**Kick-off: radio-controlled toy spider with its own remote**

A toy brand wants a furry black widow that scuttles across the living-room floor with glowing red eyes, steered by a child of three or older from a cobweb-shaped remote. We make components on our own lines, with our own tool room. Tooling is no obstacle, but hand work is. It is a cheap product, and cost decides between solutions that work.

**Volume:** 100,000 sets a year.

**Play**
- Two commands: forward, and turn right on the spot.
- At least 0.3 m/s forward. A full turn takes 1 s or more, so that a child can aim.
- Eight legs. At least six feet move visibly, by 10 mm or more, while it drives.
- Radio range 5 m indoors, in the 27 MHz toy band.

**Size and mass**
- The packing tray leaves 210 mm across the legs, 160 mm in length and 70 mm in height.
- At most 200 g with cells.
- Remote, without its aerial, within 90 x 90 x 30 mm, for small hands.

**Power**
- 3 V in each unit, from household AA or AAA cells.
- The spider takes about 1.5 W while running, and drives for 2 hours on one set.

**Use and abuse**
- Smooth indoor floors with hair and crumbs. Carpet is not required.
- Children will push it backward, jam its drive, and pick it up by one leg and shake it (take 5 g).

**Safety**
- EN 71-1, including 110 N pressed on the highest part of the back.
- Battery compartments open only with a tool, and their fasteners stay with the door.
- No bare wire end within reach.

Processes, suppliers and construction are open. Please bring a layout with its load cases, and say plainly what still has to be tested.

## Design

**What the floor and the child ask for**

At the 200 g limit the spider weighs 2 N. With a drag of a tenth of that, driving takes 0.2 N. Abuse is harsher: 110 N on the back, 10 N when it is shaken by a leg (0.2 kg x 9.81 x 5), and a push backward against the gears.

**Rolling, with legs that only look busy**

Real walking loses at once. At 0.3 m/s and two leg cycles a second, each cycle would have to cover 150 mm, about the length of the toy. So it rolls on three hidden wheels, and the legs move for show.

The two driven tyres are 26 mm across, 46.4 mm apart and under the abdomen. A hard, crowned 16 mm nose wheel sits 48 mm ahead and skids sideways in a turn. I estimate 155 g, with about two thirds of it on the tyres.

**Two commands from one motor**

Two motors would steer simply, but cost a second motor and a second driver stage. One reversible 130-size motor can do both if the left wheel always runs forward.

- A 10-tooth pinion drives a 16-tooth gear on a swinging arm.
- Running forward, spring drag holds the arm against one stop, and the gear drives the left side through a 20-tooth idler.
- In reverse the arm swings about 115 degrees and the gear meets the left lay gear directly. The missing idler cancels the reversal.
- The right side simply reverses with the motor, so the toy spins right.

It cannot turn left, which the brief accepts.

**Reduction and torque**

The ratio is 48/8 x 36/10 = 21.6. At 6,000 rpm the wheels turn at 278 rpm, or pi x 0.026 x 278/60 = 0.38 m/s.

- Driving: 0.2 N x 13 mm = 2.6 mN m at the wheels, or 0.12 mN m at the motor. With about 0.04 for the legs and two thirds efficiency, that is about 0.25 mN m against 0.8 rated.
- Turning: the nose wheel's side drag, about 0.16 N at 48 mm, asks for about 0.3 mN m at the motor.

At full voltage the toy would spin 2.6 times a second (0.38 m/s over a radius of 23.2 mm). The receiver therefore chops the motor to a third of the voltage in the turn, which leaves 2.6/3 = 0.87 turns a second.

**Cells between the wheels**

About 1.5 W at 3 V is 0.5 A. AAA cells would give little over an hour at that drain, so the spider takes two AA cells. They lie side by side between the wheels, at the height of the wheel centres, and no axle can cross. Each wheel gets a stub axle, and lay gears of 46 teeth carry the drive up and over the cells. The motor lies across the abdomen above them.

In the remote, AA cells would raise everything by 4 mm, from 26.8 to 30.8 mm, over the limit. It takes AAA.

**When a child pushes it backward**

Backward rolling sets the two wheels against each other through the gears. The right pinion is therefore driven by an acetal fork on its hexagon, which lets go at 10 mN m. That is 10/2.5 = 4 N on the pinion's teeth.

The left side has no clutch. If its wheel is held, the stalled motor puts 3 x 6 = 18 mN m on the cluster shaft and 7.2 N on the teeth. At the clutch's 20 MPa for 4 N that is at most 36 MPa, against about 60 for acetal and 45 for the swing gear's nylon when moist. They should carry that, and the receiver's resettable fuse should trip.

**Legs on cams**

Legs that swing fore and aft would need a link each. Legs that lift need only a lever on one camshaft. A 12-tooth bevel pinion moulded on the right lay gear drives 20 teeth on the camshaft, at 130 rpm.

Four legs a side hang on one steel pin, 2.5 x 36 mm, and fall back by their own weight, which saves eight springs. The second legs rise 25 degrees and lift their feet about 33 mm. The third and fourth rise 10 degrees, about 13 mm. The short first legs move only 3 mm.

The second legs' lobes reach 7.25 mm from the camshaft's axis, higher than the underside of the receiver. The board therefore starts behind them.

The legs are semi-rigid PVC, which bends in a hand where a rigid grade would break. All eight differ, so they need eight cavities. The tool room can absorb that.

**Where 110 N goes**

With the force at y = 50, the tyres take 45/48 of it, 103 N, or 52 N each. Each axle runs in a nylon journal 6 mm long that reaches into the dished wheel, past the middle of the tyre. The mean pressure is 52/(2 x 6) = 4.3 MPa.

The wheels push the gear case up, and its three screws hold it in the chassis. The rear one takes about 53 N (103 x 33/63.6).

**Keeping hair out**

A nylon case surrounds the gears, and the roof of the battery bay closes it from below. Cheeks on the chassis shut the inner side of its skirts, which enclose the 36-tooth wheel gears and end 2 mm above the floor. That is the price of hidden wheels, and it limits the toy to smooth floors.

**Making 100,000 sets**

- Shells, chassis, doors and remote are ABS mouldings, mostly with walls of 1.2 to 1.5 mm and draft of 0.5 to 2 degrees. The upper shell is flocked.
- Gears are moulded acetal of module 0.5. The swing gear is nylon, because a spring presses its face on the acetal arm. From 20 teeth up, gears that run against a wall are gated in a shallow well, so the nib stays off the thrust face.
- The gearbox's shafts are cold-headed steel. They run greased in 2.1 mm moulded holes, except the lay shaft, which stands still while its gears turn on it. Ball bearings have no place at this price.
- Contacts are stamped and nickel plated. Tyres are moulded rubber, stretched from a 21.5 mm bore over a 22 mm rim.
- Motor, lamps, switches, connectors, leg pins and screws are bought.

**Radio and wires**

The receiver sits over the camshaft, away from the motor. Supply, motor and eyes use three different connector series, so no plug fits the wrong socket. The supply leads and the aerial wire pass under clips on the gear case. Two pegs keep the motor leads off the right tyre.

The remote has no loose wires: contacts, key switches and aerial join its board directly. The steel aerial ends in a loop of 300 degrees, whose end turns back to about 0.5 mm from the whip, so it does not point outward. Left like that it would still be bare and within a child's reach, so a bead of two ABS halves closes round the whole loop. They are pressed together on a peg inside the loop and welded by ultrasound, at the cost of two small mouldings and a welding step. The bead is 7.1 mm across and 3.1 mm thick. The loop measures 4.7 mm over its 0.7 mm wire, so the wire lies (7.1 - 4.7)/2 = 1.2 mm deep at the edge and (3.1 - 0.7)/2 = 1.2 mm deep at the faces.

**Building and opening it**

The gearbox is closed with its wheels on and lowered into the chassis after the legs. One retainer then holds leg pins, camshaft and power switch, and carries the receiver. Face, eyes, receiver and plugs follow, and the upper shell closes with five screws from below. Each battery door has one screw, which a nylon washer keeps in its cup.

**Check against the brief**

- Forward and right turn: met by the gearing. Reliable swinging of the arm is to be tested.
- 0.3 m/s: met at 3 V, with 0.38 m/s at the motor's rating. On worn cells it is to be tested.
- Full turn in 1 s or more: met on paper at a third of the voltage, with 1/0.87 = about 1.15 s. Half the voltage would miss it, since half of 2.6 turns a second would still be a turn in 0.8 s. Unloaded, it would take only 0.85 s, since the motor then runs at 6,000/(1 - 0.8/3) = 8,180 rpm at 3 V. How far the chopped motor slows under load is to be tested, and the voltage cut further if a turn takes under 1 s.
- Six feet moving 10 mm: met, 13 mm or more. The gravity return at speed is to be tested.
- 5 m range at 27 MHz: to be tested. The radio is the largest open risk, and the circuits of both boards aren't in the model yet.
- Tray: met. About 180 mm across, at rest or with a leg raised, about 142 long, 63 high, against 210 x 160 x 70.
- 200 g: met on an estimate of 155 g, to be weighed.
- Remote: met, about 78 x 82 x 27 mm against 90 x 90 x 30.
- 3 V: met, with two cells in each unit.
- About 1.5 W: met. The motor's rating is 1.5 W and the eyes add 0.09 W, while normal driving needs less than the rated torque.
- 2 hours: about 3 expected from alkaline AA cells, to be tested.
- Hair and crumbs: gears enclosed, to be tested on a floor. Crumbs over 2 mm meet the skirts; if they stop the toy, it needs smaller wheel gears or larger tyres.
- Backward push: limited by the clutch, to be tested for wear. Jammed drive: the left side relies on tooth strength and the fuse, to be tested. A held leg can put 10 x 4.6/3 = 15 N on the bevel teeth before the clutch slips. Scaled roughly from 20 MPa for 4 N, that is 75 MPa, over acetal's 60, so the clutch must be made to slip at about half its torque, still over twice what running takes.
- Shaking by a leg: to be tested. A straight pull of 10 N is 0.9 MPa in the leg's oval stub of 4 x 3.5 mm; bending there is still to be calculated.
- EN 71-1 and 110 N: the load on the wheel path is worked out. Its strength, the shell and the full standard are to be tested.
- Doors: they open only with a screwdriver, met. That the screw stays in rests on the washer's grip and 0.4 mm of spare lift, to be tested.
- Wire ends: met with the bead, which closes off the aerial's end under 1.2 mm of plastic. Turning the end in toward the whip would not do that alone. The bead is to be tested for touch and pull.
- Volume: moulding, heading and stamping suit 100,000 a year, but the machine hours aren't added up.
- Hand work: 21 screws and ten wires a set, still to be timed.
- Cost: not costed.

design.py (build123d, millimetres) builds the pieces and their assembly, and ends with product, the parts list, where each made piece names the folder of its shop programs. Its other words: bodies: what moves as one, the first standing still; joins: how the copies of a body hold; joints: a tree, each at 0 in the pose drawn; holds_by: the pair that keeps a setting, or hand, or load; stops: copies that meet at the end of a range; couples: gears, screws, belts and cables; followers: pushed along until they touch; rolls: how it runs on the floor; springs: their two ends; cables: drawn only; order: each copy with the way it comes from, and how far; show: about six seconds of the product at work; along: threaded on before the wire is fixed; beside: lies by the product; yearly: how many are made in a year; spec: the ratings, loads, sizes and flows of such a product; drives: what moves each axis. Part 1 of 3:

FILE: design.py
"""Radio-controlled toy spider with its cobweb remote. The nose points to -y; +x is the spider's left."""

import math
from bisect import bisect
from collections import namedtuple
from functools import cache
from itertools import accumulate

from build123d import *


# Mouldings
WALL, RIB, THIN = 1.5, 1.4, 1.2
DRAFT, RIB_DRAFT, SKIN_DRAFT = 1, 0.5, 2
PLAY = 0.2
HANG = 0.08  # a leg's or the camshaft's bearing is always loaded one way, and set off by this, so that its shaft runs where it is drawn
LEAD_IN = 0.3
SIDES = (1, -1)

# Tapping screws 2.3
SCREW_D, SCREW_HEAD_D, SCREW_HEAD_H = 2.3, 4.4, 1.9
PILOT_D, CLEAR_D, BOSS_D, WELL_D, WELL_OUT_D, SPIGOT = 1.8, 2.6, 4.8, 5, 7.4, 0.8

# Body: y, half width, belly, seam, crown, fullness of the back
BODY = [
    (-32, 3, 17.8, 19.5, 21.5, 2),
    (-31, 6.5, 16.8, 19.5, 25, 2),
    (-29, 10, 15.6, 19.5, 28.5, 2),
    (-25, 14, 14.2, 19.5, 33.5, 2.1),
    (-18, 18.4, 12.6, 19.5, 39, 2.2),
    (-9, 22.8, 11.4, 19.5, 43.4, 2.3),
    (1, 24.5, 11, 19.5, 45, 2.4),
    (10, 24.5, 10.5, 19.5, 45, 2.4),
    (16, 23, 10, 20, 44.5, 2.4),
    (20, 22.5, 9.5, 22.5, 46, 2.3),
    (24, 24.5, 8.5, 27.5, 51, 2.2),
    (30, 28, 7.5, 31.5, 56.5, 2.1),
    (40, 31.5, 6.5, 33, 61.5, 2.1),
    (50, 32, 6.5, 33, 63, 2.1),
    (62, 31, 6.5, 33, 62, 2.1),
    (73, 27, 9, 33, 57.5, 2.1),
    (82, 19.5, 15, 33, 50.5, 2),
    (87, 11.5, 22.5, 33, 43, 2),
    (89, 3.5, 29.5, 33, 36.5, 2),
]
BELLY_FULLNESS = 2.6
FOLD_Y, FOLD_H, FOLD_W = (-5, 2.5, 10), 0.9, 2.4
GRAIN_Y, GRAIN_COUNT, GRAIN_ROWS, GRAIN_D, GRAIN_DEPTH = (27, 77), 22, ((1.2, 5.5), (5.6, 4), (9.4, 3.6)), 1.4, 0.3  # rows: under the seam, length
KEEL_Z, KEEL_R, KEEL_Y = 5.5, 9.5, 0.3
SHELL_SCREWS = [(s * x, y, z) for x, y, z in ((16.5, 18.8, 24), (8.5, 83, 31)) for s in SIDES]
NOSE_SCREW_Y = -24.5  # up through the belly and the eye bar into the upper shell
SEAM_TAB_Y, SEAM_TAB_H = (32, 70), 1.8

# Legs: x, y, z and bend radius along each left leg, at rest
PIVOT_X, PIVOT_Z, LEG_PITCH = 12, 19.5, 8.5
LEG_Y = {k: -18.5 + (k - 1) * LEG_PITCH for k in (1, 2, 3, 4)}
LEGS = {
    1: [(PIVOT_X, -25, PIVOT_Z, 0), (18, -29, 16.5, 4.2), (24, -40, 41, 4.2), (34, -50, 23.5, 6), (35, -50.5, 15, 30), (34.5, -49, 6.5, 0)],
    2: [(PIVOT_X, LEG_Y[2], PIVOT_Z, 0), (29.5, -15.5, 18.5, 8), (49, -31.5, 38, 5), (62.5, -37, 35, 60), (75.5, -41, 30.5, 5), (81, -40, 17.5, 60), (86, -37.5, 1.5, 0)],
    3: [(PIVOT_X, LEG_Y[3], PIVOT_Z, 0), (27, 1.5, 17.5, 8), (44, 1.5, 32.5, 5), (56.5, 1.5, 32.5, 60), (70, 1, 31, 5), (79.5, 5, 19, 50), (88.5, 10, 2, 0)],
    4: [(PIVOT_X, LEG_Y[4], PIVOT_Z, 0), (24.5, 10.5, 18.5, 8), (49.5, 24, 43, 5), (64.5, 30, 42.5, 45), (80.5, 39, 35.5, 6), (85, 44.5, 19.5, 60), (86, 47.5, 2, 0)],
}
STUB_L = {1: 3.6, 2: 14, 3: 14.5, 4: 14.5}
STUB_R, FOOT_R, LEG_SLIMNESS, HAIR_DEPTH, KNEE_BLEND = 2, 1.6, 0.87, 0.45, 4
# Thigh, shin and foot: share of the length, half height
SEGMENTS = (
    ((0, 2.3), (0.15, 2.9), (0.8, 2.8), (0.95, 3.25), (1, 3.2)),
    ((0, 2.6), (0.5, 2.75), (0.85, 2.8), (0.96, 3.25), (1, 3.15)),
    ((0, 2.6), (0.4, 2.4), (1, FOOT_R)),
)
# Openings for the stubs: y from, y to, sill, top
LEG_PORTS = {1: (-32, -23.2, 16.3, 22.9), 2: (-15.4, -8.4, 16.2, 27.3), 3: (-3, 3.8, 15.6, 23.6), 4: (6.2, 13.7, 16.2, 24.6)}

# Leg hubs and camshaft
HUB_D, HUB_L, HUB_1_NOSE = 5, 6.6, -27.5
LEVER_T, LEVER_OFFSET, LEVER_TIP = 2.4, 1.8, -PIVOT_X - 5
RIB_T, RIB_W = 1.5, 9
RIB_Y = [y + LEG_PITCH / 2 for y in LEG_Y.values()]
LEG_PIN_D, LEG_PIN_L, LEG_PIN_Y, PIN_SLOT_W = 2.5, 36, -24.2, 2.46  # the slots grip the pin until the retainer is on
SADDLE_Y, SADDLE_X = (LEG_PORTS[1][1] + 0.4, -19.3), (PIVOT_X - 0.5, 15.3)  # the front bearing of each first leg, round its hub
CAM_Z, CAM_BASE_R, SPINDLE_D, SPINDLE_FLAT = 28.7, 3, 3.4, 1.1
CAM_THROW = {1: 2.2, 2: 2.25, 3: 2.55, 4: 2.55}
CAM_NOSE_R = {1: 2.4, 2: 5, 3: 2.4, 4: 2.4}  # the high lobe is nearly round, so that it does not throw its leg
CAM_PHASE = {1: 90, 2: 0, 3: 0, 4: 270}
CAM_TURN = 15
PAD_Z = CAM_Z - CAM_BASE_R - 0.02
RETAINER_Z, RETAINER_SCREW, WIRE_NOTCH = 27, (17.1, RIB_Y[1]), (6.8, 32.8)

# Face
EYE_X, EYE_Z, EYE_SEAT_Y, LED_D, LED_FLANGE_D, LED_FLANGE_T, LED_L = 3, 20.8, -29.2, 3, 3.8, 1, 5.16  # T-1 lamps
FACE_HALF, FACE_Z0, FACE_NOSE_Y, FACE_BACK_Y, FACE_R = 9.2, 17.7, -31.7, -27, 20
FACE_PEG, FACE_PEG_D, FACE_FOOT_T, FACE_FOOT_HALF, FACE_FOOT_Y = (3.4, NOSE_SCREW_Y), 1.8, 1.3, 5.4, -22
LED_PITCH, JUMPER_Y = 2.5, -27.6
PALP_ROOT, PALP_KNEE, PALP_TIP, PALP_R = (7.5, -29, 20), (7.8, -37.5, 26.5), (8.4, -46, 22), 1.6

# Cells (IEC LR6 and LR03), their bays and doors
Bay = namedtuple("Bay", "cell_d cell_l pitch half end axis ceiling top ear")
DOOR_T, DOOR_SLIDE, TAB_W, TAB_L, CUP_D, DOOR_EAR_HALF = 1.4, 1.7, 10, 1.5, 7.2, 6.5
DOOR_SCREW_L, DOOR_THREAD_L, DOOR_SCREW_Z, KEEPER_D, KEEPER_BORE, KEEPER_T = 11, 4.5, 2.1, 3.8, 1.76, 0.4
CUP_H = DOOR_SCREW_Z + DOOR_SCREW_L - DOOR_THREAD_L  # the screw lifts 4.9 in its cup, and is out of the boss after 4.5
STRIP_T, CONTACT_W, CONTACT_UP, TAG_W, TAG_UP, TAG_HOLE_UP, TAG_HOLE_D = 0.3, 8, 5.2, 2.4, 13, 11.6, 1.2
PIP_D, PIP_H, SLOT_T, LINER_T, BARB_H, BARB_L = 2.6, 0.6, 0.5, 1.4, 0.4, 1.8
SPRING_D, SPRING_WIRE, SPRING_FITTED, SPRING_FREE = 5.5, 0.5, 3.5, 6.5


def bay_for(cell_d, cell_l):
    pitch, end = cell_d + 0.3, (cell_l + 2 * STRIP_T + PIP_H + SPRING_FITTED) / 2
    ceiling = DOOR_T + cell_d + 0.5
    return Bay(cell_d, cell_l, pitch, pitch + 0.25, end, DOOR_T + cell_d / 2 + 0.03, ceiling, ceiling + RIB, end + RIB + CUP_D / 2 + 0.1)


AA, AAA = bay_for(14.3, 50.3), bay_for(10.3, 44.3)
BAY_Y = 51
BAY_AT = Location((0, BAY_Y, KEEL_Z))

# Gears
MODULE, PRESSURE, THINNING = 0.5, 20, 0.07
MOTOR_PINION, PINION, CLUSTER, SWING, LAY, IDLER, FINAL, BEVEL_PINION, BEVEL_WHEEL = 8, 10, 48, 16, 46, 20, 36, 12, 20
SHIFT, BEVEL_SHIFT = {MOTOR_PINION: 0.5, PINION: 0.3}, 0.2
# Tips stand so many modules outside the pitch circle; every spur mesh keeps a contact ratio over 1.05 with all the play of its bearings taken up
ADDENDUM = {MOTOR_PINION: 1.3, PINION: 1.2, SWING: 1.1, IDLER: 1.1}
SHAFT_D, SHOULDER_D, RUN_D, PRESS_D, KNURL_FIT_D, GEAR_HUB_D = 2, 2.6, 2.1, 1.95, 1.97, 4.2
GEAR_W, CLUSTER_W, IDLER_W, LAY_HUB_L = 2.2, 2, 4, 5.5
GATE_ROOM, GATE_WELL_D, GEAR_GATE_R = 0.6, 1.6, 2.8  # the nib of a pin gate lies in a well, off the thrust face and so far from the wall
RATIO = CLUSTER / MOTOR_PINION * FINAL / PINION


def involute(angle):
    return math.tan(angle) - angle


def centres(a, b):
    """Centre distance of two wheels; the pinions' profile is shifted."""
    alpha = working = math.radians(PRESSURE)
    wanted = involute(alpha) + 2 * math.tan(alpha) * (SHIFT.get(a, 0) + SHIFT.get(b, 0)) / (a + b)
    for _ in range(8):
        working -= (involute(working) - wanted) / math.tan(working) ** 2
    return MODULE * (a + b) / 2 * math.cos(alpha) / math.cos(working)


def polar(start, length, angle):
    return start[0] + length * math.cos(math.radians(angle)), start[1] + length * math.sin(math.radians(angle))


def corner(a, b, opposite):
    return math.degrees(math.acos((a * a + b * b - opposite * opposite) / (2 * a * b)))


# Shafts of the gearbox as (y, z)
TYRE_D, TYRE_W, TYRE_BORE, RIM_D, BEAD_H, BEAD_W = 26, 4, 21.5, 22, 0.6, 1.2
CLUSTER_BEARING, MOTOR_BEARING, IDLER_REACH = 45, -14, 9
AXLE_AT = (53, TYRE_D / 2)
LAY_AT = (AXLE_AT[0] - math.sqrt(centres(LAY, FINAL) ** 2 - (CAM_Z - AXLE_AT[1]) ** 2), CAM_Z)
CLUSTER_AT = polar(LAY_AT, centres(PINION, LAY), CLUSTER_BEARING)
MOTOR_AT = polar(CLUSTER_AT, centres(MOTOR_PINION, CLUSTER), MOTOR_BEARING)
ARM_L = centres(PINION, SWING)
IDLER_BEARING = CLUSTER_BEARING + 180 - corner(centres(PINION, LAY), IDLER_REACH, centres(IDLER, LAY))
IDLER_AT = polar(CLUSTER_AT, IDLER_REACH, IDLER_BEARING)
ARM_FORWARD = IDLER_BEARING - corner(IDLER_REACH, ARM_L, centres(SWING, IDLER))
ARM_REVERSE = CLUSTER_BEARING - 180 + corner(centres(PINION, LAY), ARM_L, centres(SWING, LAY))
SWING_AT = polar(CLUSTER_AT, ARM_L, ARM_FORWARD)

# Across the gearbox, whose shafts run greased in the moulded holes
CASE_X, CASE_Z, SKIRT_X, THRUST_H, THRUST_GAP = 19.3, KEEL_Z + AA.top + 0.1, 16.3, 0.3, 0.1
THRUST_X = CASE_X - THRUST_H  # gears bear on bosses here, and their teeth stay off the walls
GEAR_X, CLUSTER_X, WHEEL_X = THRUST_X - THRUST_GAP, 8.5, CASE_X + THIN + 0.7
JOURNAL_L = 6  # three diameters, with the middle of the tyre inside it
ARM_W, ARM_T, ARM_HUB_D, ARM_HUB_L, ARM_BOSS_H, SWING_W, IDLER_PIN_D = 4, 2.2, 3.6, 3.4, 0.8, 5.3, 2.5
ARM_X, RECESS_DEPTH = CASE_X + 0.4, 0.4 + ARM_T + PLAY
DRAG_D, DRAG_WIRE, DRAG_FITTED, DRAG_FREE, PIN_HEAD_D, PIN_HEAD_H = 2.7, 0.2, 1.8, 3.2, 3.4, 0.6
SWING_X, IDLER_X = ARM_X - ARM_BOSS_H - SWING_W, CLUSTER_X + CLUSTER_W + 0.3
SWING_PIN_L = ARM_T + ARM_BOSS_H + SWING_W + DRAG_FITTED
LAY_SHAFT_L, CLUSTER_SHAFT_L, CLUSTER_SHAFT_X, WHEEL_HUB_L, SHAFT_END = 43, 45.5, -21.5, 3, 0.2
AXLE_L = GEAR_W + JOURNAL_L + WHEEL_HUB_L + 2 * THRUST_GAP
CLUSTER_L, AXLE_PAD_D, AXLE_PAD_T = ARM_X - ARM_HUB_L - PLAY - CLUSTER_X, 13, 2
PINION_W, HEX_AF, HEX_L, JAW_L, JAW_W, JAW_T, FORK_HUB_L = 3.2, 4, 2.6, 11.4, 4.8, 1.6, 3.5
FORK_X = PINION_W - GEAR_X + THRUST_GAP + JAW_L + FORK_HUB_L
BEVEL_FACE, BEVEL_HUB_D, CAM_RING_D, CAM_RING_OUT = 1.8, 5.4, 6.2, 2.4
CASE_FRONT = LAY_AT[0] - MODULE * (LAY + 4) / 2 - THIN
MOTOR_D, MOTOR_FLATS, MOTOR_L, MOTOR_CAP_D, MOTOR_BOSS_D, MOTOR_BOSS_L, MOTOR_SHAFT_L, MOTOR_TAG_Z = 20, 15, 25, 10, 6, 1.6, 9.5, 7.3  # size 130 can
MOTOR_X, MOTOR_PINION_W = MOTOR_L - CASE_X + 0.05, 7.5
CASE_REAR = MOTOR_AT[0] + MOTOR_FLATS / 2 + 0.05
CASE_EARS = [polar(IDLER_AT, 10.3, 110), (CASE_REAR + THIN + 3.1, 38)]
EAR_T, EAR_BOSS_L, FOOT_REACH, FOOT_T = 2.2, 6, 2.8, 2
CASE_FEET = [(8.6, 20, CASE_Z), (-8.6, 20, CASE_Z), (0, BAY_Y + AA.ear, CASE_Z + 3)]
CLIP_AT, CLIP_L, CLEAT_AT, CLEAT_D, CLEAT_L = polar(CLUSTER_AT, MODULE * (CLUSTER + 4) / 2 + THIN + 0.8, 90), 14, (44, 40), 1.6, 3.4
WELL_Y, WELL_X, HUB_WELL_HALF = (36.4, 68.1), WHEEL_X + TYRE_W + 1.2, 5
NOSE_WHEEL_D, NOSE_WHEEL_W, NOSE_WEB_T, NOSE_WHEEL_Y, NOSE_PIN_L = 16, 4, 1.4, 5, 18

# Switch and receiver
SWITCH_SIZE, SWITCH_Y, SWITCH_TRAVEL, KNOB_W, SWITCH_PIN_PITCH = (8.6, 4.4, 4.7), 15.7, 2, 2, 2
RETAINER_REAR = SWITCH_Y - 0.9
RX_Z, RX_T, RX_FRONT, LEDGE_Y, LEDGE_HALF = 34.4, 1, -6.3, 25, 9
RX_OUTLINE = ((15.5, RX_FRONT), (15.5, 12), (13.2, 14), (13.2, 21.4), (10.6, 21.4), (9.4, 22.6), (9.4, 26.3))
RX_SCREW, RX_PEG, RX_PEG_D, RX_AERIAL_PAD = (-11.8, -2), (12.6, 10), 2, (-11.3, 19.6)
# Three JST series, so that no plug fits another's socket: EH and PH are plugged from above, SH from the front
Connector = namedtuple("Connector", "wide deep high mated pitch row drill at")
SOCKETS = {
    "supply": Connector(7.5, 3.8, 6, 8.1, 2.5, 0.3, 1, (4.6, 23.4)),
    "motor": Connector(5.9, 4.5, 6, 8, 2, 0.55, 0.75, (-3.9, 23.4)),
    "eyes": Connector(4, 2.9, 4.25, 6.25, 1, 0, 0, (4.8, -1.25)),
}

# Remote: points of the web on one side from the aerial down, and how far each edge sags
WEB_POINTS, WEB_SAG, WEB_R = ((0, 44), (31.5, 27.5), (38, -6), (20, -29.5), (0, -36.5)), (2, 2.3, 0.6, 0.3), 34
WEB_RINGS, WEB_THREAD_W, WEB_THREAD_H = (0.37, 0.55, 0.73, 0.91), 0.9, 0.5
WEB_RIM_H = 4.7  # the outer ring lies on the steep flank, and its crest is flat so that it fills
WEB_TIP_L, WEB_TIP_W, WEB_TIP_H, FLY_HOOD = 1.2, 1.3, 2, (0, 4, 4.6)  # the spokes' ends; x, y and radius of the thread over the fly's head
REMOTE_SEAM, REMOTE_DOME, REMOTE_HEEL = 17, 7.5, 3
REMOTE_AT = Location((22, 165, 0))
REMOTE_BAY_Y = 4
REMOTE_BAY_AT = Location((0, REMOTE_BAY_Y, 0), (0, 0, 180))
REMOTE_SCREWS = [(s * x, y, 12) for x, y in ((24, 17), (17.5, -21)) for s in SIDES]
TX_Z, TX_T, TX_SCREW, TX_PEG = 15.4, 1.2, (-14.4, -9), (15.8, -9)
TX_OUTLINE = ((9, -23.5), (13, -17), (19, -14), (19, 26), (3.5, 38.3))
KEY_Y, KEY_TOP, KEY_TRAVEL, KEY_GAP, KEY_FLANGE_T, KEY_LIFT = {"fly": 22, "spider": -3}, 25.5, 0.25, 0.25, 1, 0.4
KEY_PEG_X, KEY_PEG_D = 5.2, 1.8  # two pegs through the board stand each key on its switch
KEY_BODIES = {"fly": ((0, 5.4, 2.5, 0.8), (0, -2.3, 3.7, 0.9)), "spider": ((0, -3.8, 5.8, 1.3), (0, 5.8, 4.8, 1.2))}  # x, y, radius, rise
FLY_WINGS = [(-3.4, -4, 1.5), (3.4, -4, 1.5), (0, 1.6, 3)]
SPIDER_LIMBS = ((((3, 6.4), (7.4, 5.6), (9.6, 2.8)), 2.2), (((3, 4.2), (6.2, 2.9), (8, -0.4)), 2.6), (((3, 7.5), (4.2, 9), (4.6, 10.6)), 2))
SPIDER_FANG = (2.3, 8.9, 0.8)  # x, y, radius
SPIDER_GROOVE = ((4.6, 5.1), (6.8, 4.25), (8.5, 2))
TACT_W, TACT_BODY_H, TACT_H, TACT_STEM_D = 5.1, 1.4, 3, 2
KEY_Z = TX_Z + TX_T + TACT_H
AERIAL_D, AERIAL_L, AERIAL_EYE_R, AERIAL_LOOP_R, AERIAL_LOOP, AERIAL_BEND_R = 0.7, 180, 1.6, 2, 300, 1.1
COIL_R, COIL_PITCH, COIL_TURNS, COIL_Y = 1.1, 0.8, 6.5, 45.6
AERIAL_LOOP_AT = (-AERIAL_LOOP_R, COIL_Y + COIL_PITCH * COIL_TURNS + AERIAL_L - AERIAL_LOOP_R, 2 * COIL_R)  # the middle of the loop
AERIAL_SCREW, AERIAL_Z = (-AERIAL_EYE_R, 35), TX_Z + TX_T + AERIAL_D / 2

BASE = (Align.CENTER, Align.CENTER, Align.MIN)
TOP = (Align.CENTER, Align.CENTER, Align.MAX)


# ---------------------------------------------------------------- shared shapes

def slope(angle):
    return math.tan(math.radians(angle))


def post(x, y, d, z0, z1, draft=RIB_DRAFT, on=Plane.XY):
    """A boss, or the pin that cores a hole: d across at z0 and narrowing toward z1."""
    seat = Plane(on.from_local_coords((x, y, z0)), on.x_dir, on.z_dir * (z1 - z0))
    if not draft:
        return Solid.make_cylinder(d / 2, abs(z1 - z0), seat)
    return Solid.make_cone(d / 2, d / 2 - abs(z1 - z0) * slope(draft), abs(z1 - z0), seat)


def pilot(x, y, z0, z1, on=Plane.XY):
    """The hole that a tapping screw enters at z0."""
    return post(x, y, PILOT_D + 0.08, z0, z1, on=on)


def pad(x0, x1, y0, y1, z0, z1, draft=RIB_DRAFT, on=Plane.XY):
    """A rib, or the blade that cores a slot: at its full size at z0 and narrowing toward z1."""
    foot = Plane(on.from_local_coords(((x0 + x1) / 2, (y0 + y1) / 2, z0)), on.x_dir, on.z_dir * (z1 - z0))
    face = Face.make_rect(abs(x1 - x0), abs(y1 - y0), foot)
    return Solid.extrude_taper(face, foot.z_dir * abs(z1 - z0), draft) if draft else Solid.extrude(face, foot.z_dir * abs(z1 - z0))


def eased(rows, u):
    """The row at u, on curves that pass through the given rows and never overshoot them."""
    k = min(max(bisect([row[0] for row in rows], u) - 1, 0), len(rows) - 2)
    step = rows[k + 1][0] - rows[k][0]
    t = (u - rows[k][0]) / step

    def tangent(j, i):
        p, q = ((rows[n + 1][i] - rows[n][i]) / (rows[n + 1][0] - rows[n][0]) for n in (max(j - 1, 0), min(j, len(rows) - 2)))
        return step * 2 * p * q / (p + q) if p * q > 0 else 0

    return [(1 - t) ** 2 * ((1 + 2 * t) * rows[k][i] + t * tangent(k, i)) + t * t * ((3 - 2 * t) * rows[k + 1][i] + (t - 1) * tangent(k + 1, i)) for i in range(1, len(rows[0]))]


def evenly(points, count):
    """So many even steps along a fine chain of points."""
    run = [0, *accumulate(math.dist(a, b) for a, b in zip(points, points[1:]))]
    spots = [(bisect(run, s := run[-1] * k / count) - 1, s) for k in range(1, count)]
    between = [tuple(a + (b - a) * (s - run[i]) / (run[i + 1] - run[i]) for a, b in zip(points[i], points[i + 1])) for i, s in spots]
    return [points[0], *between, points[-1]], run[-1] / count


def girth(y, side, wall=0):
    """Half width, seam, crown (side 1) or belly (side -1) and fullness at y, so far under the skin."""
    half, belly, seam, crown, fullness = eased(BODY, y)
    near = [(eased(BODY, y + wall * math.sin(k * math.pi / 16)), wall * math.cos(k * math.pi / 16)) for k in range(-8, 9)]
    half = min(row[0] - depth for row, depth in near)
    if side < 0:
        return half, seam, max(row[1] + depth for row, depth in near), BELLY_FULLNESS
    folds = sum(math.exp(-((y - f) / FOLD_W) ** 2) - 0.5 * math.exp(-((y - f) / FOLD_W - 1) ** 2) for f in FOLD_Y)
    return half, seam, min(row[3] - depth for row, depth in near) + FOLD_H * folds * (not wall), fullness


def arch(y, half, seam, peak, fullness):
    high = peak - seam
    lean, turns = slope(SKIN_DRAFT) * abs(high), [k * math.pi / 200 for k in range(201)]
    rise = [0, *(math.sin(t) ** (2 / fullness) for t in turns[1:-1]), 0]
    fine = [((half - lean * r) * math.copysign(abs(math.cos(t)) ** (2 / fullness), math.cos(t)), y, seam + high * r) for t, r in zip(turns, rise)]
    points, step = evenly(fine, 12)
    ways = [Vector(-lean, 0, way * high).normalized() * step for way in SIDES]
    return Wire([Edge.make_spline(points, ways, parameters=list(range(13)), scale=False), Edge.make_line(points[-1], points[0])])


@cache
def hull(side, wall=0):
    """The back (side 1) or the belly (side -1) as a solid; with a wall, the room in it, which reaches 1 past the seam."""
    nose, tail = BODY[0][0] + wall, BODY[-1][0] - wall
    outline = [(y, *girth(y, side, wall)[:3]) for y in (nose + (tail - nose) * (1 - math.cos(k * math.pi / 160)) / 2 for k in range(161))]
    sections = []
    for y, *_ in evenly(outline, 64 if side > 0 and not wall else 44)[0]:
        half, seam, peak, fullness = girth(y, side, wall)
        sections.append(arch(y, half, seam - side * bool(wall), peak, fullness))
    return Solid.make_loft(sections)


def leg_port(k, side, half):
    """What a stub's opening takes out of the back (half 1) or the belly (half -1)."""
    y0, y1, sill, top = LEG_PORTS[k]
    far = top if half > 0 else sill
    with BuildPart() as port:
        add(pad(side * (FACE_HALF if k == 1 else 16), side * 30, y0 - 0.3, y1 + 0.3, far - half * 10, far, SKIN_DRAFT))
        fillet(port.edges().group_by(Axis.Z)[-1 if half > 0 else 0].filter_by(Axis.X), 2.4)
    return port.part


def screw_wells(places, floor, draft=RIB_DRAFT):
    """Sleeves that take the screws' heads, and what cores them."""
    sleeves = [post(x, y, WELL_OUT_D + 0.4, floor, z + SPIGOT, draft) for x, y, z in places]
    wells = [post(x, y, WELL_D + 2 * slope(RIB_DRAFT) * z, -RIB, z - RIB) for x, y, z in places]
    holes = [post(x, y, d, z0, z + 2, 0) for x, y, z in places for d, z0 in ((CLEAR_D, z - 2), (WELL_D, z))]
    return sleeves, wells, holes


# ---------------------------------------------------------------- battery bays

def bay_box(bay, z0=0.5, z1=None):
    return pad(-bay.half - RIB + 0.05, bay.half + RIB - 0.05, -bay.end - RIB, bay.end + RIB, z0, z1 or bay.top)


def bay_sills(bay):
    """They tie the front wall to the floor, on both sides of the door's tab."""
    return [pad(s * (TAB_W / 2 + PLAY + 0.1), s * (bay.half + 1), -bay.end - RIB - THIN, -bay.end - 0.5, 0.9, 2 * DOOR_T, 0) for s in SIDES]


def door_ear(bay, grow=0):
    """It flares from the screw's cup into the door."""
    return belt([(0, bay.ear, CUP_D / 2 - 0.1), *((-s * DOOR_EAR_HALF, bay.end - 1, 2) for s in SIDES)], grow)


def door_recess(bay):
    """Room for the door, which slides back by DOOR_SLIDE to free its tab."""
    with BuildPart() as recess:
        with BuildSketch(Plane.XY.offset(-1)):
            with Locations((0, bay.ear + DOOR_SLIDE / 2)):
                SlotCenterToCenter(DOOR_SLIDE, CUP_D + PLAY, rotation=90)
        extrude(amount=CUP_H + 1.05, taper=RIB_DRAFT)
        extrude(Pos(0, DOOR_SLIDE, -1) * door_ear(bay, 2 * PLAY), DOOR_T + 1.05, (0, 0, 1), taper=DRAFT)
        add(pad(-bay.half, bay.half, -bay.end - RIB, bay.end + RIB + DOOR_SLIDE, -1, DOOR_T + 0.05, 0))
    return recess.part


def tab_notch(bay):
    return pad(-TAB_W / 2 - PLAY, TAB_W / 2 + PLAY, -bay.end - RIB, 0, 0, 2 * DOOR_T + 0.3, 0)


@cache
def bay_pocket(bay):
    """Room for two cells beside a rib, with the slots of their contacts and the notch of the door's tab."""
    lip, slot_top = bay.end - LINER_T, bay.axis + CONTACT_UP
    mouth = bay.end + slot_top * slope(RIB_DRAFT)
    with BuildPart() as pocket:
        add(pad(-bay.half, bay.half, -lip - 0.1, lip + 0.1, 0, bay.ceiling))
        add(pad(-0.7, 0.7, 3 - lip, lip - 3, bay.ceiling, bay.axis + bay.cell_d / 4), mode=Mode.SUBTRACT)
        add(door_recess(bay))
        add(tab_notch(bay))
        for x, w, end in ((bay.pitch / 2, CONTACT_W, 1), (-bay.pitch / 2, CONTACT_W, 1), (0, bay.pitch + CONTACT_W, -1)):
            add(pad(x - w / 2 - PLAY, x + w / 2 + PLAY, end * (bay.end - SLOT_T), end * mouth, 0, slot_top))
            add(pad(x - w / 2 + 0.8, x + w / 2 - 0.8, end * (lip - 1), end * mouth, 0, bay.top + 1 if end > 0 else bay.ceiling))
    return pocket.part


def make_door(bay):
    front, rear = -bay.end - RIB + 0.1, bay.end + RIB - 0.1
    with BuildPart() as door:
        with BuildSketch():
            RectangleRounded(2 * bay.half - PLAY - 0.1, rear - front, 1)
            add(door_ear(bay))
        extrude(amount=DOOR_T)
        add(post(0, bay.ear, CUP_D, 0, CUP_H, DRAFT))
        add(pad(-TAB_W / 2, TAB_W / 2, front, front + 1.3, 0, DOOR_T + 0.15, 0))
        add(pad(-TAB_W / 2, TAB_W / 2, front - TAB_L, front + 1.3, DOOR_T + 0.15, DOOR_T + 0.15 + THIN, 0))
        chamfer(door.edges().group_by(Axis.Y)[0].sort_by(Axis.Z)[0], LEAD_IN)
        with Locations((0, bay.ear)):
            Cylinder(SCREW_HEAD_D / 2 + PLAY, DOOR_SCREW_Z, align=BASE, mode=Mode.SUBTRACT)
            Hole(CLEAR_D / 2)
        add(post(0, bay.ear, KEEPER_D + 2 * PLAY, CUP_H, DOOR_SCREW_Z + THIN), mode=Mode.SUBTRACT)  # takes the screw's whole thread, and its keeper
        with BuildSketch():  # thumb grip
            with Locations((0, front + 9)), GridLocations(0, 2.4, 1, 4):
                SlotOverall(12, 1.1)
        extrude(amount=0.35, mode=Mode.SUBTRACT)
    return door.part


def make_battery_door():
    return make_door(AA)


def make_remote_door():
    return make_door(AAA)


def pip(x, down):
    """A contact's embossed pip; down lowers it by the strip's thickness to give its hollow."""
    return Solid.make_cone(PIP_D / 2 + PIP_H, PIP_D / 2, PIP_H, Plane((x, 0, STRIP_T - down)))


def contact_pips(bay, tag):
    """A contact with a tag meets one cell, a bridge both."""
    return [0] if tag else [-bay.pitch / 2, bay.pitch / 2]


def contact_outline(bay, tag):
    """Corners and their radii, anticlockwise. A barb on each edge bites into the slot, and the door closes under the foot."""
    edge, foot, notch = CONTACT_W / 2 + contact_pips(bay, tag)[-1], DOOR_T + 0.1 - bay.axis, TAB_W / 2 + 0.5
    half = [(edge, foot, 0.5), (edge, 0, 0.15), (edge + BARB_H, 0.1, 0.15), (edge, BARB_L, 0.5), (edge, CONTACT_UP, 0.3)]
    if tag:
        half += [(TAG_W / 2, CONTACT_UP, 0.3), (TAG_W / 2, TAG_UP, 0.8)]
    else:
        half = [(notch, foot + DOOR_T + PLAY, 0.5), (notch, foot, 0.5), *half]  # the door's tab passes under a bridge
    return half + [(-x, y, r) for x, y, r in reversed(half)]


def make_plate(bay, tag):
    corners, pips = contact_outline(bay, tag), contact_pips(bay, tag)
    with BuildPart() as plate:
        with BuildSketch() as blank:
            Polygon(*[c[:2] for c in corners], align=None)
            for x, y, r in corners:
                fillet(blank.vertices().sort_by_distance((x, y, 0))[0], r)
            if tag:
                with Locations((0, TAG_HOLE_UP)):
                    Circle(TAG_HOLE_D / 2, mode=Mode.SUBTRACT)
        extrude(amount=STRIP_T)
        add([pip(x, 0) for x in pips])
        add([pip(x, STRIP_T) for x in pips], mode=Mode.SUBTRACT)
    return plate.part


def make_aa_contact():
    return make_plate(AA, True)


def make_aaa_contact():
    return make_plate(AAA, True)


def make_aa_bridge():
    return make_plate(AA, False)


def make_aaa_bridge():
    return make_plate(AAA, False)


def make_coil(d, wire, fitted):
    with BuildPart() as spring:
        Cylinder(d / 2, fitted, align=BASE)
        Hole(d / 2 - wire)
    return spring.part


def make_cell_spring():
    return make_coil(SPRING_D, SPRING_WIRE, SPRING_FITTED)


def bay_end(bay, x, end, off=0):
    """A place on an end wall of the bay, its z toward the cells."""
    return Plane((x, end * (bay.end - off), bay.axis), x_dir=(end, 0, 0), z_dir=(0, -end, 0)).location


# ---------------------------------------------------------------- shells

def eye_cradles():
    """The lamps lie half in the eye bar and half in the upper shell; a groove takes their flanges."""
    seats = ((LED_D + 0.06, FACE_BACK_Y + 0.1, -36), (LED_FLANGE_D + 0.1, EYE_SEAT_Y + LED_FLANGE_T + 0.05, EYE_SEAT_Y - 0.05))
    return [post(s * EYE_X, EYE_Z, d, -y0, -y1, 0, Plane.XZ) for s in SIDES for d, y0, y1 in seats]


def jumper_notch():
    """The wires from lamp to lamp pass in front of the nose screw's boss."""
    return pad(-EYE_X, EYE_X, JUMPER_Y - 0.7, FACE_BACK_Y + 0.1, FACE_Z0 + FACE_FOOT_T + 0.1, EYE_Z + 1, 0)


def hub_saddles():
    """Shell and belly close round the hubs of the first legs, and take a pull on them off the pins."""
    return [post(s * PIVOT_X, PIVOT_Z, HUB_D + PLAY, -SADDLE_Y[0] + 1, -SADDLE_Y[1] - 0.5, 0, Plane.XZ) for s in SIDES]


def nose_well():
    """The sleeve that takes the nose screw's head, and what cores it."""
    sleeve = post(0, NOSE_SCREW_Y, WELL_OUT_D, KEEL_Z + 4, FACE_Z0)
    return sleeve, post(0, NOSE_SCREW_Y, WELL_D + 0.1, KEEL_Z + 4, FACE_Z0 - RIB), post(0, NOSE_SCREW_Y, CLEAR_D, FACE_Z0 - 2, FACE_Z0 + FACE_FOOT_T + 1, 0)


def shell_seats():
    """Where each boss of the back begins."""
    return [*SHELL_SCREWS, (0, NOSE_SCREW_Y, FACE_Z0 + FACE_FOOT_T)]


def face_window(half):
    """What the eye bar, the eyes and the palps take out of the back (half 1) or the belly (half -1)."""
    z, top = EYE_Z + 0.05 if half > 0 else FACE_Z0 - 0.1, LEG_PORTS[1][3]
    with BuildPart() as window:
        add(pad(-FACE_HALF - 2, FACE_HALF + 2, -36, -24.5, z - half * 8, z, SKIN_DRAFT))
        if half > 0:
            add(eye_cradles())
            with BuildSketch(Plane.XZ.offset(26)):
                with Locations(*[(s * (PALP_ROOT[0] - PALP_R - PLAY + 3), top - 3) for s in SIDES]):
                    RectangleRounded(6, 6, PALP_R)
            extrude(amount=10)
    return window.part


def shell_bosses():
    """The back's bosses, each cored nearly to the skin."""
    bosses, pilots = [], []
    for x, y, z in shell_seats():
        half, seam, crown, fullness = girth(y + math.copysign(1, y), 1, WALL)
        roof = seam + (crown - seam) * (1 - ((abs(x) + 1) / half) ** fullness) ** (1 / fullness)
        bosses.append(post(x, y, BOSS_D + 0.3, z + 20, z))
        pilots += [pilot(x, y, z, roof), post(x, y, SCREW_D + 0.3, z - 0.1, z + 0.3, 45)]
    return bosses, pilots


def shell_openings(half):
    return [face_window(half), *(leg_port(k, s, half) for k in LEGS for s in SIDES), *hub_saddles()]


def make_upper_shell():
    """Forebody and abdomen in one moulding; the flock is a coat"""
    bosses, pilots = shell_bosses()
    with BuildPart() as posts:
        add(bosses)
        add(hull(1, WALL / 2), mode=Mode.INTERSECT)
        add([post(x, y, BOSS_D + 2 * slope(RIB_DRAFT) * 3, z + 3, z) for x, y, z in shell_seats()])
    with BuildPart() as shell:
        add(hull(1))
        add(hull(1, WALL), mode=Mode.SUBTRACT)
        add(shell_openings(1), mode=Mode.SUBTRACT)
        add(posts.part)
        add(pilots, mode=Mode.SUBTRACT)
    return shell.part


def keel(wall):
    """The drum round the nose wheel, which runs back to the battery bay; with a wall, the room in it."""
    with BuildPart() as drum:
        with BuildSketch(Plane.XY.offset(KEEL_Z + 9)):
            with Locations((0, KEEL_Y + 13)):
                SlotCenterToCenter(26, 2 * (KEEL_R - wall) + 0.3, rotation=90)
        extrude(amount=wall - 9, taper=DRAFT)
        if not wall:
            fillet(drum.edges().group_by(Axis.Z)[0], 0.8)
    return drum.part


def pin_slot(x, y0, y1, z, d):
    """A bearing along y that is open upward."""
    with BuildPart() as slot:
        with BuildSketch(Plane.XZ.offset(-y1)):
            with Locations((x, z + 3)):
                SlotCenterToCenter(6, d, rotation=90)
        extrude(amount=y1 - y0)
    return slot.part


def leg_pin_slot(side):
    """Through all four ribs, with a flared mouth."""
    y0, y1, x = RIB_Y[0] - 1, LEG_PIN_Y + LEG_PIN_L + 0.1, side * PIVOT_X
    mouth = pad(x - PIN_SLOT_W / 2 - 0.5, x + PIN_SLOT_W / 2 + 0.5, y0 - 0.5, y1 + 0.5, PIVOT_Z + LEG_PIN_D / 2, PIVOT_Z + 0.35, 35)
    return [pin_slot(x, y0, y1, PIVOT_Z - 0.02, PIN_SLOT_W), mouth]


def leg_rib(side, y):
    """Its ridged top leads the hubs in."""
    top = PIVOT_Z + LEG_PIN_D / 2 - 0.1
    with BuildPart() as rib:
        add(pad(side * (PIVOT_X - RIB_W / 2), side * (PIVOT_X + RIB_W / 2), y - RIB_T / 2 - 0.1, y + RIB_T / 2 + 0.1 + THIN * (y == RIB_Y[-1]), KEEL_Z + 0.9, top))
        chamfer(rib.edges().group_by(Axis.Z)[-1].filter_by(Axis.X), 0.45)
    return rib.part


def wheel_wells():
    """The gearbox comes down through them with its wheels on."""
    hub = AXLE_AT[0] - HUB_WELL_HALF, AXLE_AT[0] + HUB_WELL_HALF
    return [pad(s * (SKIRT_X - 0.2), s * x, *ys, 8, 26, -RIB_DRAFT) for s in SIDES for x, ys in ((WELL_X, WELL_Y), (GEAR_X - GEAR_W + AXLE_L + 0.4, hub))]


def gear_cheek(side):
    """Hangs from the bay's wall, and shuts the skirt of the gear case on its inner side."""
    with BuildPart() as cheek:
        add(pad(side * (AA.half + 0.05), side * (SKIRT_X - PLAY), *WELL_Y, KEEL_Z + 0.5, 1))
        add(stud(side, AXLE_AT, MODULE * (FINAL + 4) + 2 * (THIN - PLAY), 0, CASE_X, 0), mode=Mode.INTERSECT)
    return cheek.part


def nose_fork():
    """What is cored from below for the nose wheel and its pin."""
    with BuildPart() as fork:
        with BuildSketch(Plane.YZ.offset(NOSE_WHEEL_W + 1)):
            with Locations((NOSE_WHEEL_Y, NOSE_WHEEL_D / 2 - 2 - PLAY / 2)):
                SlotCenterToCenter(4, SHAFT_D + PLAY, rotation=90)
        extrude(amount=KEEL_R - NOSE_WHEEL_W)
        mirror(about=Plane.YZ)
        with Locations((0, NOSE_WHEEL_Y, KEEL_Z - 1)):
            Box(NOSE_WHEEL_W + 2 * PLAY, NOSE_WHEEL_D + 0.8, RIB + 1, align=BASE)
    return fork.part


def chassis_fittings():
    """Ribs and bosses on the inside of the chassis"""
    floor = KEEL_Z + 0.9
    long, wide, _ = SWITCH_SIZE
    parts = [*(BAY_AT * part for part in (bay_box(AA, 1), *bay_sills(AA))), *screw_wells(SHELL_SCREWS, floor)[0]]
    parts += [nose_well()[0], *(post(x, y, BOSS_D + 0.3, floor, z) for x, y, z in CASE_FEET)]
    parts += [pad(-3.2, 3.2, RIB_Y[0] - 0.9, RIB_Y[0] + 0.9, floor, CAM_Z - 0.1), pad(-PIVOT_X, PIVOT_X, RIB_Y[0] - 0.8, RIB_Y[0] + 0.8, floor, 16)]
    parts += [pad(-4.7, 4.7, FACE_PEG[1] - 1.1, FACE_PEG[1] + 1.1, floor, FACE_Z0), pad(-3, 3, SWITCH_Y + wide / 2 + 0.05, SWITCH_Y + wide / 2 + THIN, floor, floor + 3, 0)]
    for s in SIDES:
        parts += [*(leg_rib(s, y) for y in RIB_Y), pad(s * SADDLE_X[0], s * SADDLE_X[1], *SADDLE_Y, floor + 4, PIVOT_Z - 0.2)]
        stop = lever_y(1, s) - LEVER_T / 2 - PLAY
        parts += [pad(s * 6, s * 9, stop - RIB, stop + 0.1, floor + 4, PIVOT_Z + 3.5), pad(s * 6.7, s * 8.3, FACE_BACK_Y + 0.5, stop - 0.5, floor + 4, PIVOT_Z + 3.5)]
        parts += [post(s * RETAINER_SCREW[0], RETAINER_SCREW[1], BOSS_D + 0.1, floor + 4, RETAINER_Z), pad(s * (PIVOT_X + 2), s * RETAINER_SCREW[0], RIB_Y[1] - 0.7, RIB_Y[1] + 0.7, floor + 4, PIVOT_Z)]
        parts += [post(s * FACE_PEG[0], FACE_PEG[1], FACE_PEG_D, FACE_Z0 - 1, FACE_Z0 + FACE_FOOT_T - 0.1, 0)]
        parts += [pad(s * (NOSE_WHEEL_W + 1), s * KEEL_R, NOSE_WHEEL_Y - 2.4, NOSE_WHEEL_Y + 2.4, floor, NOSE_WHEEL_D / 2 + 2.4)]
        parts += [pad(s * (long / 2 + 0.05), s * (long / 2 + THIN), SWITCH_Y - 1.5, SWITCH_Y + 1.5, floor, floor + 3, 0)]
        parts += [pad(s * (NOSE_WHEEL_W / 2 + 0.5), s * long / 2, SWITCH_Y - wide / 2 - THIN, SWITCH_Y - wide / 2 - 0.05, floor, floor + 3, 0)]
        for y in SEAM_TAB_Y:
            half, seam, *_ = girth(y, -1, WALL)
            parts += [pad(s * (half - 2.1), s * (half - 0.3), y - 0.85, y + 0.85, floor, seam + SEAM_TAB_H), pad(s * (half - 1), s * (half + 2), y - 0.85, y + 0.85, floor, seam - 0.3)]
    return parts


def chassis_cores():
    """What the mould cores from below, and what from above."""
    _, wells, holes = screw_wells(SHELL_SCREWS, 0)
    knob = pad(-KNOB_W / 2 - SWITCH_TRAVEL / 2 - PLAY, KNOB_W / 2 + SWITCH_TRAVEL / 2 + PLAY, SWITCH_Y - KNOB_W / 2 - PLAY, SWITCH_Y + KNOB_W / 2 + PLAY, KEEL_Z - 1, KEEL_Z + RIB, 0)
    below = [BAY_AT * bay_pocket(AA), nose_fork(), knob, *wells, nose_well()[1]]
    above = [*wheel_wells(), *holes, nose_well()[2], *hub_saddles(), pin_slot(0, RIB_Y[0] - 1, RIB_Y[0] + 1, CAM_Z - HANG, SPINDLE_D + PLAY)]
    above += [core for s in SIDES for core in leg_pin_slot(s)]
    above += [pilot(s * RETAINER_SCREW[0], RETAINER_SCREW[1], RETAINER_Z, RETAINER_Z - 10) for s in SIDES]
    pilots_meet = KEEL_Z + DOOR_SCREW_Z + DOOR_SCREW_L + 1
    above += [pilot(x, y, z, pilots_meet if y > BAY_Y else KEEL_Z + 6) for x, y, z in CASE_FEET]
    return [*below, pilot(0, BAY_Y + AA.ear, KEEL_Z + CUP_H, pilots_meet + 0.2)], above


def belly_at(y, drop):
    """A point on the belly's left flank, so far under the seam."""
    half, seam, belly, fullness = girth(y, -1)
    return Vector((half - slope(SKIN_DRAFT) * drop) * (1 - (drop / (seam - belly)) ** fullness) ** (1 / fullness), y, seam - drop)


def hair_grain():
    """Staggered flutes down the abdomen's flanks; each runs out at its lower end, so that it leaves the mould."""
    flutes, pitch = [], (GRAIN_Y[1] - GRAIN_Y[0]) / GRAIN_COUNT
    for row, (drop, length) in enumerate(GRAIN_ROWS):
        for k in range(GRAIN_COUNT):
            y, start = GRAIN_Y[0] + (k + row % 2 / 2) * pitch, drop + 0.5 * math.sin(2.4 * k + row)
            along = belly_at(y + 0.5, start) - belly_at(y - 0.5, start)
            out = Vector(along.Y, -along.X).normalized()
            top, foot = belly_at(y, start) + out * (GRAIN_D / 2 - GRAIN_DEPTH), belly_at(y, start + length) + out * GRAIN_D / 2
            flutes.append(Solid.make_cylinder(GRAIN_D / 2, length + 2, Plane(top, x_dir=out.cross(foot - top).cross(top - foot), z_dir=foot - top)))
    return flutes + [flute.mirror(Plane.YZ) for flute in flutes]


def make_chassis():
    """The belly, with the drum of the nose wheel and the battery bay."""
    ear_y = BAY_Y + AA.ear
    with BuildPart() as outside:
        add(hull(-1))
        add([keel(0), BAY_AT * bay_box(AA, 14.5, 0.001), post(0, ear_y, BOSS_D + 1, 23, KEEL_Z + CUP_H), *(gear_cheek(s) for s in SIDES)])
        add(pad(-0.7, 0.7, BAY_Y + AA.end, ear_y, 20, KEEL_Z + CUP_H))
        add([hull(-1, WALL), keel(RIB)], mode=Mode.SUBTRACT)
    with BuildPart() as beyond_wall:
        add(pad(-40, 40, -40, 95, 0, 19, 0))
        add(pad(-40, 40, BAY_Y - AA.end + 3, 95, 0, 31, 0))
        add(pad(-40, 40, BAY_Y - AA.end + 8, 95, 0, 32.9, 0))
        add([hull(-1, WALL / 2), keel(RIB / 2)], mode=Mode.SUBTRACT)
    with BuildPart() as fittings:
        add(chassis_fittings())
        add(beyond_wall.part, mode=Mode.SUBTRACT)
    with BuildPart() as chassis:
        add(outside.part)
        add(shell_openings(-1), mode=Mode.SUBTRACT)
        add(fittings.part)
        for cores in chassis_cores():
            add(cores, mode=Mode.SUBTRACT)
        add(hair_grain(), mode=Mode.SUBTRACT)
    return chassis.part


def make_eye_bar():
    """The mouth under the eyes, with the two palps. Two pegs place it, and the nose screw clamps its foot between belly and back."""
    crest, axis_y = PALP_ROOT[2], FACE_NOSE_Y + FACE_R
    with BuildPart() as face:
        with BuildSketch(Plane.XZ.offset(-axis_y)):
            with BuildLine():
                lip = ThreePointArc((FACE_R - 0.7, FACE_Z0), (FACE_R, crest), (FACE_R - 0.05, EYE_Z))
                Polyline(lip @ 1, (0, EYE_Z), (0, FACE_Z0), lip @ 0)
            make_face()
        revolve(axis=Axis((0, axis_y, 0), (0, 0, 1)))
        add(pad(-FACE_HALF, FACE_HALF, -36, FACE_BACK_Y, FACE_Z0, EYE_Z + 1, 0), mode=Mode.INTERSECT)
        add(pad(-FACE_FOOT_HALF, FACE_FOOT_HALF, FACE_BACK_Y, FACE_FOOT_Y, FACE_Z0, FACE_Z0 + FACE_FOOT_T, 0))
        for s in SIDES:
            root, knee, tip = (Vector(s * x, y, z) for x, y, z in (PALP_ROOT, PALP_KNEE, PALP_TIP))
            claw = abs(tip - knee)
            add(Solid.make_cone(PALP_R, PALP_R - 0.2, abs(knee - root), Plane(root, z_dir=knee - root)))
            with Locations(root, knee):
                Sphere(PALP_R + 0.06)
            with BuildSketch(Plane(knee, x_dir=tip - knee, z_dir=(tip - knee).cross(Vector(0, 0, 1)))):
                with BuildLine():
                    flank = ThreePointArc((0, 1.2), (0.45 * claw, 1.65), (claw, 0.7))
                    Polyline(flank @ 1, (claw, 0), (0, 0), flank @ 0)
                make_face()
            revolve(axis=Axis(knee, tip - knee))
            with Locations(tip + (knee - tip) * 0.2 / claw):
                Sphere(0.82)
        add([*eye_cradles(), jumper_notch(), nose_well()[2]], mode=Mode.SUBTRACT)
        add([post(s * FACE_PEG[0], FACE_PEG[1], FACE_PEG_D + 0.1, FACE_Z0, EYE_Z, 0) for s in SIDES], mode=Mode.SUBTRACT)
    return face.part


# ---------------------------------------------------------------- legs and their drive

@cache
def spine(k):
    """A leg's centre line as seen from the front: the lengths at its bends, and its place, normal and slant at any length."""
    flat = [Vector(x, 0, z) for x, _, z, _ in LEGS[k]]
    edges, at, marks = [], flat[0], [0]
    for a, b, c, (*_, radius) in zip(flat, flat[1:], flat[2:], LEGS[k][1:]):
        u, v = (b - a).normalized(), (c - b).normalized()
        cut = radius * slope(u.get_angle(v) / 2)
        edges += [Edge.make_line(at, b - u * cut), Edge.make_tangent_arc(b - u * cut, u, at := b + v * cut)]
        marks.append(sum(e.length for e in edges) - edges[-1].length / 2)
    edges.append(Edge.make_line(at, flat[-1]))
    run = [0, *accumulate(e.length for e in edges)]
    marks.append(run[-1])
    plan = [(-marks[1], LEGS[k][0][1]), *((s, node[1]) for s, node in zip(marks, LEGS[k]))]

    def along(s):
        s = min(max(s, 0), run[-1])
        i = min(bisect(run, s) - 1, len(edges) - 1)
        return edges[i] @ ((s - run[i]) / edges[i].length)

    def place(s):
        point, way = along(s), (along(s + KNEE_BLEND) - along(s - KNEE_BLEND)).normalized()
        slant = math.hypot(1, eased(plan, s + 0.5)[0] - eased(plan, s - 0.5)[0])
        return Vector(point.X - PIVOT_X, eased(plan, s)[0], point.Z - PIVOT_Z), Vector(way.Z, 0, -way.X), slant

    return marks, place


def leg_section(k, s, r, hair=0):
    """An oval with wandering grooves; they fade at the parting line"""
    centre, normal, slant = spine(k)[1](s)
    points = []
    for t in (i * math.pi / 16 for i in range(32)):
        groove = hair * abs(math.cos(t)) * (1 + math.cos(8 * t + 1.6 * math.sin(s / 3.1 + 3 * t))) / 2
        points.append(centre + normal * r * math.sin(t) + Vector(0, (LEG_SLIMNESS * r - groove) * slant * math.cos(t), 0))
    return Wire([Edge.make_spline(points, periodic=True, parameters=list(range(33)))])


@cache
def limb(k):
    """The smooth stub, then thigh, shin and foot, each starting inside the knuckle of the one before."""
    marks = spine(k)[0]
    cuts = [STUB_L[k], marks[2] + 1.5, marks[-3] + 0.5, marks[-1] - FOOT_R]
    lofts = [Solid.make_loft([leg_section(k, cuts[0] * i / 6, STUB_R) for i in range(7)])]
    for a, b, rows in zip(cuts, cuts[1:], SEGMENTS):
        n = round((b - a) / 1.4)
        sections = [leg_section(k, a + (b - a) * i / n, eased(rows, i / n)[0], HAIR_DEPTH * min(1, i / 2, (n - i) / 2)) for i in range(n + 1)]
        if rows is SEGMENTS[-1]:
            sections += [leg_section(k, b + FOOT_R * math.sin(t), FOOT_R * math.cos(t)) for t in (0.5, 0.95, 1.3)]
        lofts.append(Solid.make_loft(sections))
    return lofts


def lever_y(k, side):
    """Left and right levers pass each other under the camshaft."""
    return LEG_Y[k] - side * LEVER_OFFSET

def make_leg(k, side):
    """About its pin, which lies along y."""
    front, rear, mid = HUB_1_NOSE if k == 1 else LEG_Y[k] - HUB_L / 2, LEG_Y[k] + HUB_L / 2, lever_y(k, side)
    high, bore_d = PAD_Z - PIVOT_Z, LEG_PIN_D + PLAY
    with BuildPart() as leg:
        add([post(0, 0, HUB_D, -mid, -end, DRAFT, Plane.XZ) for end in (front, rear)])
        if k == 1:
            fillet(leg.edges().filter_by(GeomType.CIRCLE).sort_by(Axis.Y)[0], 2.1)
        with BuildSketch(Plane.XZ.offset(-mid)) as lever:
            Polygon((0, 0), (0, 2), (-2.5, high), (LEVER_TIP, high), (LEVER_TIP, high - 2), (-6, high - 3.6), (-1.5, -1.5), align=None)
            fillet(lever.vertices().filter_by(lambda v: v.X < -2), 0.8)
        extrude(amount=LEVER_T / 2, both=True)
        add(limb(k))
        add([post(0, -HANG, bore_d, -rear - 1, -LEG_PIN_Y + 0.1 if k == 1 else -front + 1, 0, Plane.XZ), post(0, -HANG, bore_d + 2 * LEAD_IN, -rear, -rear + 0.5, 45, Plane.XZ)], mode=Mode.SUBTRACT)
        if side < 0:
            mirror(about=Plane.YZ, mode=Mode.REPLACE)
    return leg.part


def make_left_leg_1():
    return make_leg(1, 1)


def make_left_leg_2():
    return make_leg(2, 1)


def make_left_leg_3():
    return make_leg(3, 1)


def make_left_leg_4():
    return make_leg(4, 1)


def make_right_leg_1():
    return make_leg(1, -1)


def make_right_leg_2():
    return make_leg(2, -1)


def make_right_leg_3():
    return make_leg(3, -1)


def make_right_leg_4():
    return make_leg(4, -1)


def lobe_angle(k, side):
    """From straight down toward -x."""
    return CAM_PHASE[k] + 180 * (side > 0)


def lift(k, side, turn=None):
    """How far the cam lifts a leg with the camshaft at that turn; without one, the most."""
    angle = 0
    for _ in range(30):
        off = 0 if turn is None else math.radians(lobe_angle(k, side) + turn) + side * angle
        reach = max(CAM_BASE_R, CAM_NOSE_R[k] + CAM_THROW[k] * math.cos(off))
        angle = math.asin((reach - CAM_BASE_R + (CAM_Z - PIVOT_Z) * (1 - math.cos(angle))) / PIVOT_X)
    return math.degrees(angle)


def lobe_nose(k, side):
    """The centre of a lobe's nose as (x, z), and the height at which the lobe is widest."""
    nose = polar((0, 0), CAM_THROW[k], -90 - lobe_angle(k, side))
    return nose, nose[1] * (CAM_NOSE_R[k] > CAM_BASE_R)


def make_camshaft():
    """Along y, with a lobe for each leg"""
    end, collar = LAY_AT[0] - 5.5, CASE_FRONT - CAM_RING_OUT - PLAY
    with BuildPart() as camshaft:
        add(post(0, 0, SPINDLE_D, -lever_y(1, 1), -end, 0, Plane.XZ))
        chamfer(camshaft.edges().filter_by(GeomType.CIRCLE).sort_by(Axis.Y)[-1], LEAD_IN)
        add(post(0, 0, BEVEL_HUB_D, -collar, -collar + RIB, 0, Plane.XZ))
        add(pad(-2, 2, CASE_FRONT + THIN + 1, end, SPINDLE_FLAT, 3, 0), mode=Mode.SUBTRACT)
        for k in LEGS:
            for side in SIDES:
                y, (nose, widest) = lever_y(k, side), lobe_nose(k, side)
                with BuildPart() as lobe:
                    add(Solid.extrude(Plane.XZ.offset(-y - LEVER_T) * belt([(0, 0, CAM_BASE_R), (*nose, CAM_NOSE_R[k])]), (0, -2 * LEVER_T, 0)))
                    add(Solid.fuse(*(pad(-9, 9, y - LEVER_T / 2, y + LEVER_T / 2, widest, 9 * way, DRAFT) for way in SIDES)), mode=Mode.INTERSECT)
    return camshaft.part


def make_leg_retainer():
    """Holds down the leg pins, the camshaft and the switch, and carries the receiver"""
    top, inner, outer = RETAINER_Z + RIB, PIVOT_X - 2, PIVOT_X + 2.5
    front, rear, switch_top = RIB_Y[0], RETAINER_REAR, KEEL_Z + RIB + SWITCH_SIZE[2]
    with BuildPart() as retainer:
        with BuildSketch(Plane.XY.offset(RETAINER_Z)):
            with Locations((0, (front + rear) / 2)):
                RectangleRounded(2 * outer, rear - front + RIB_T + 0.2, 0.8)
                Rectangle(2 * inner - 2, rear - front - RIB_T - 0.2, mode=Mode.SUBTRACT)
            with Locations(*[(s * (RETAINER_SCREW[0] - 2), RETAINER_SCREW[1]) for s in SIDES]):
                SlotCenterToCenter(4, BOSS_D + 0.6)
        extrude(amount=RIB)
        add(pad(1 - inner, inner - 1, front - RIB_T / 2, front + RIB_T / 2, top, WIRE_NOTCH[1] + 1.6))
        add(pad(WIRE_NOTCH[0] - 0.65, WIRE_NOTCH[0] + 0.65, front - 1, front + 1, WIRE_NOTCH[1], WIRE_NOTCH[1] + 2, 0), mode=Mode.SUBTRACT)
        for x, y, _ in CASE_FEET[:2]:  # cups under the screws of the gear case's front feet
            add([post(x, y, WELL_OUT_D, top, CASE_Z + FOOT_T), pad(x - 2.5, x + 2.5, rear, y - 2, top, RETAINER_Z), pad(x - 0.7, x + 0.7, rear - 0.5, y - 2, top, CASE_Z + FOOT_T)])
            add([post(x, y, WELL_D, CASE_Z + FOOT_T + RIB, top, -RIB_DRAFT), post(x, y, CLEAR_D, CASE_Z, top, 0)], mode=Mode.SUBTRACT)
        add(pad(-inner, inner, rear - RIB_T / 2 - 0.8, rear + RIB_T / 2, top, RX_Z))
        add([post(*RX_SCREW, BOSS_D, top, RX_Z), post(*RX_PEG, RX_PEG_D + 1.4, top, RX_Z), post(*RX_PEG, RX_PEG_D, RX_Z, RX_Z + RX_T + 0.5, 0)])
        for s in SIDES:
            add([pad(s * inner, s * (PIVOT_X + 2), y - RIB_T / 2, y + RIB_T / 2, RETAINER_Z, PIVOT_Z + LEG_PIN_D / 2 + 0.03) for y in RIB_Y])
            add(pad(s * 2.9, s * 5.4, rear - RIB_T / 2, rear + RIB_T / 2, RETAINER_Z, switch_top + 0.03))
            add(post(s * RETAINER_SCREW[0], RETAINER_SCREW[1], CLEAR_D, RETAINER_Z, top, 0), mode=Mode.SUBTRACT)
        add(retainer_cores(), mode=Mode.SUBTRACT)
    return retainer.part


def retainer_cores():
    """The camshaft's bearing and passage, the room for the post under it, and the receiver's pilot hole."""
    arches = [pin_slot(0, y - 2, y + 2, HANG - CAM_Z, d).mirror(Plane.XY) for y, d in ((RIB_Y[0], SPINDLE_D + PLAY), (RETAINER_REAR, SPINDLE_D + 1))]
    return [*arches, pad(-3.4, 3.4, RIB_Y[0] - 2, RIB_Y[0] + 2, RETAINER_Z - 1, CAM_Z, 0), pilot(*RX_SCREW, RX_Z, RETAINER_Z - 1)]


# ---------------------------------------------------------------- gears and wheels

def flank(teeth, shift, addendum):
    """Radius and half the tooth's angle, from the root to the tip."""
    pitch, alpha = MODULE * teeth / 2, math.radians(PRESSURE)
    base, root, tip = pitch * math.cos(alpha), pitch - MODULE * (1.25 - shift), pitch + MODULE * addendum
    half = (MODULE * (math.pi / 2 + 2 * shift * math.tan(alpha)) - THINNING) / (2 * pitch) + involute(alpha)
    start = max(base, root + 0.1)
    curve = [(r, half - involute(math.acos(base / r))) for r in (start + (tip - start) * t for t in (0, 0.2, 0.55, 1))]
    return [(root, curve[0][1]), *curve]
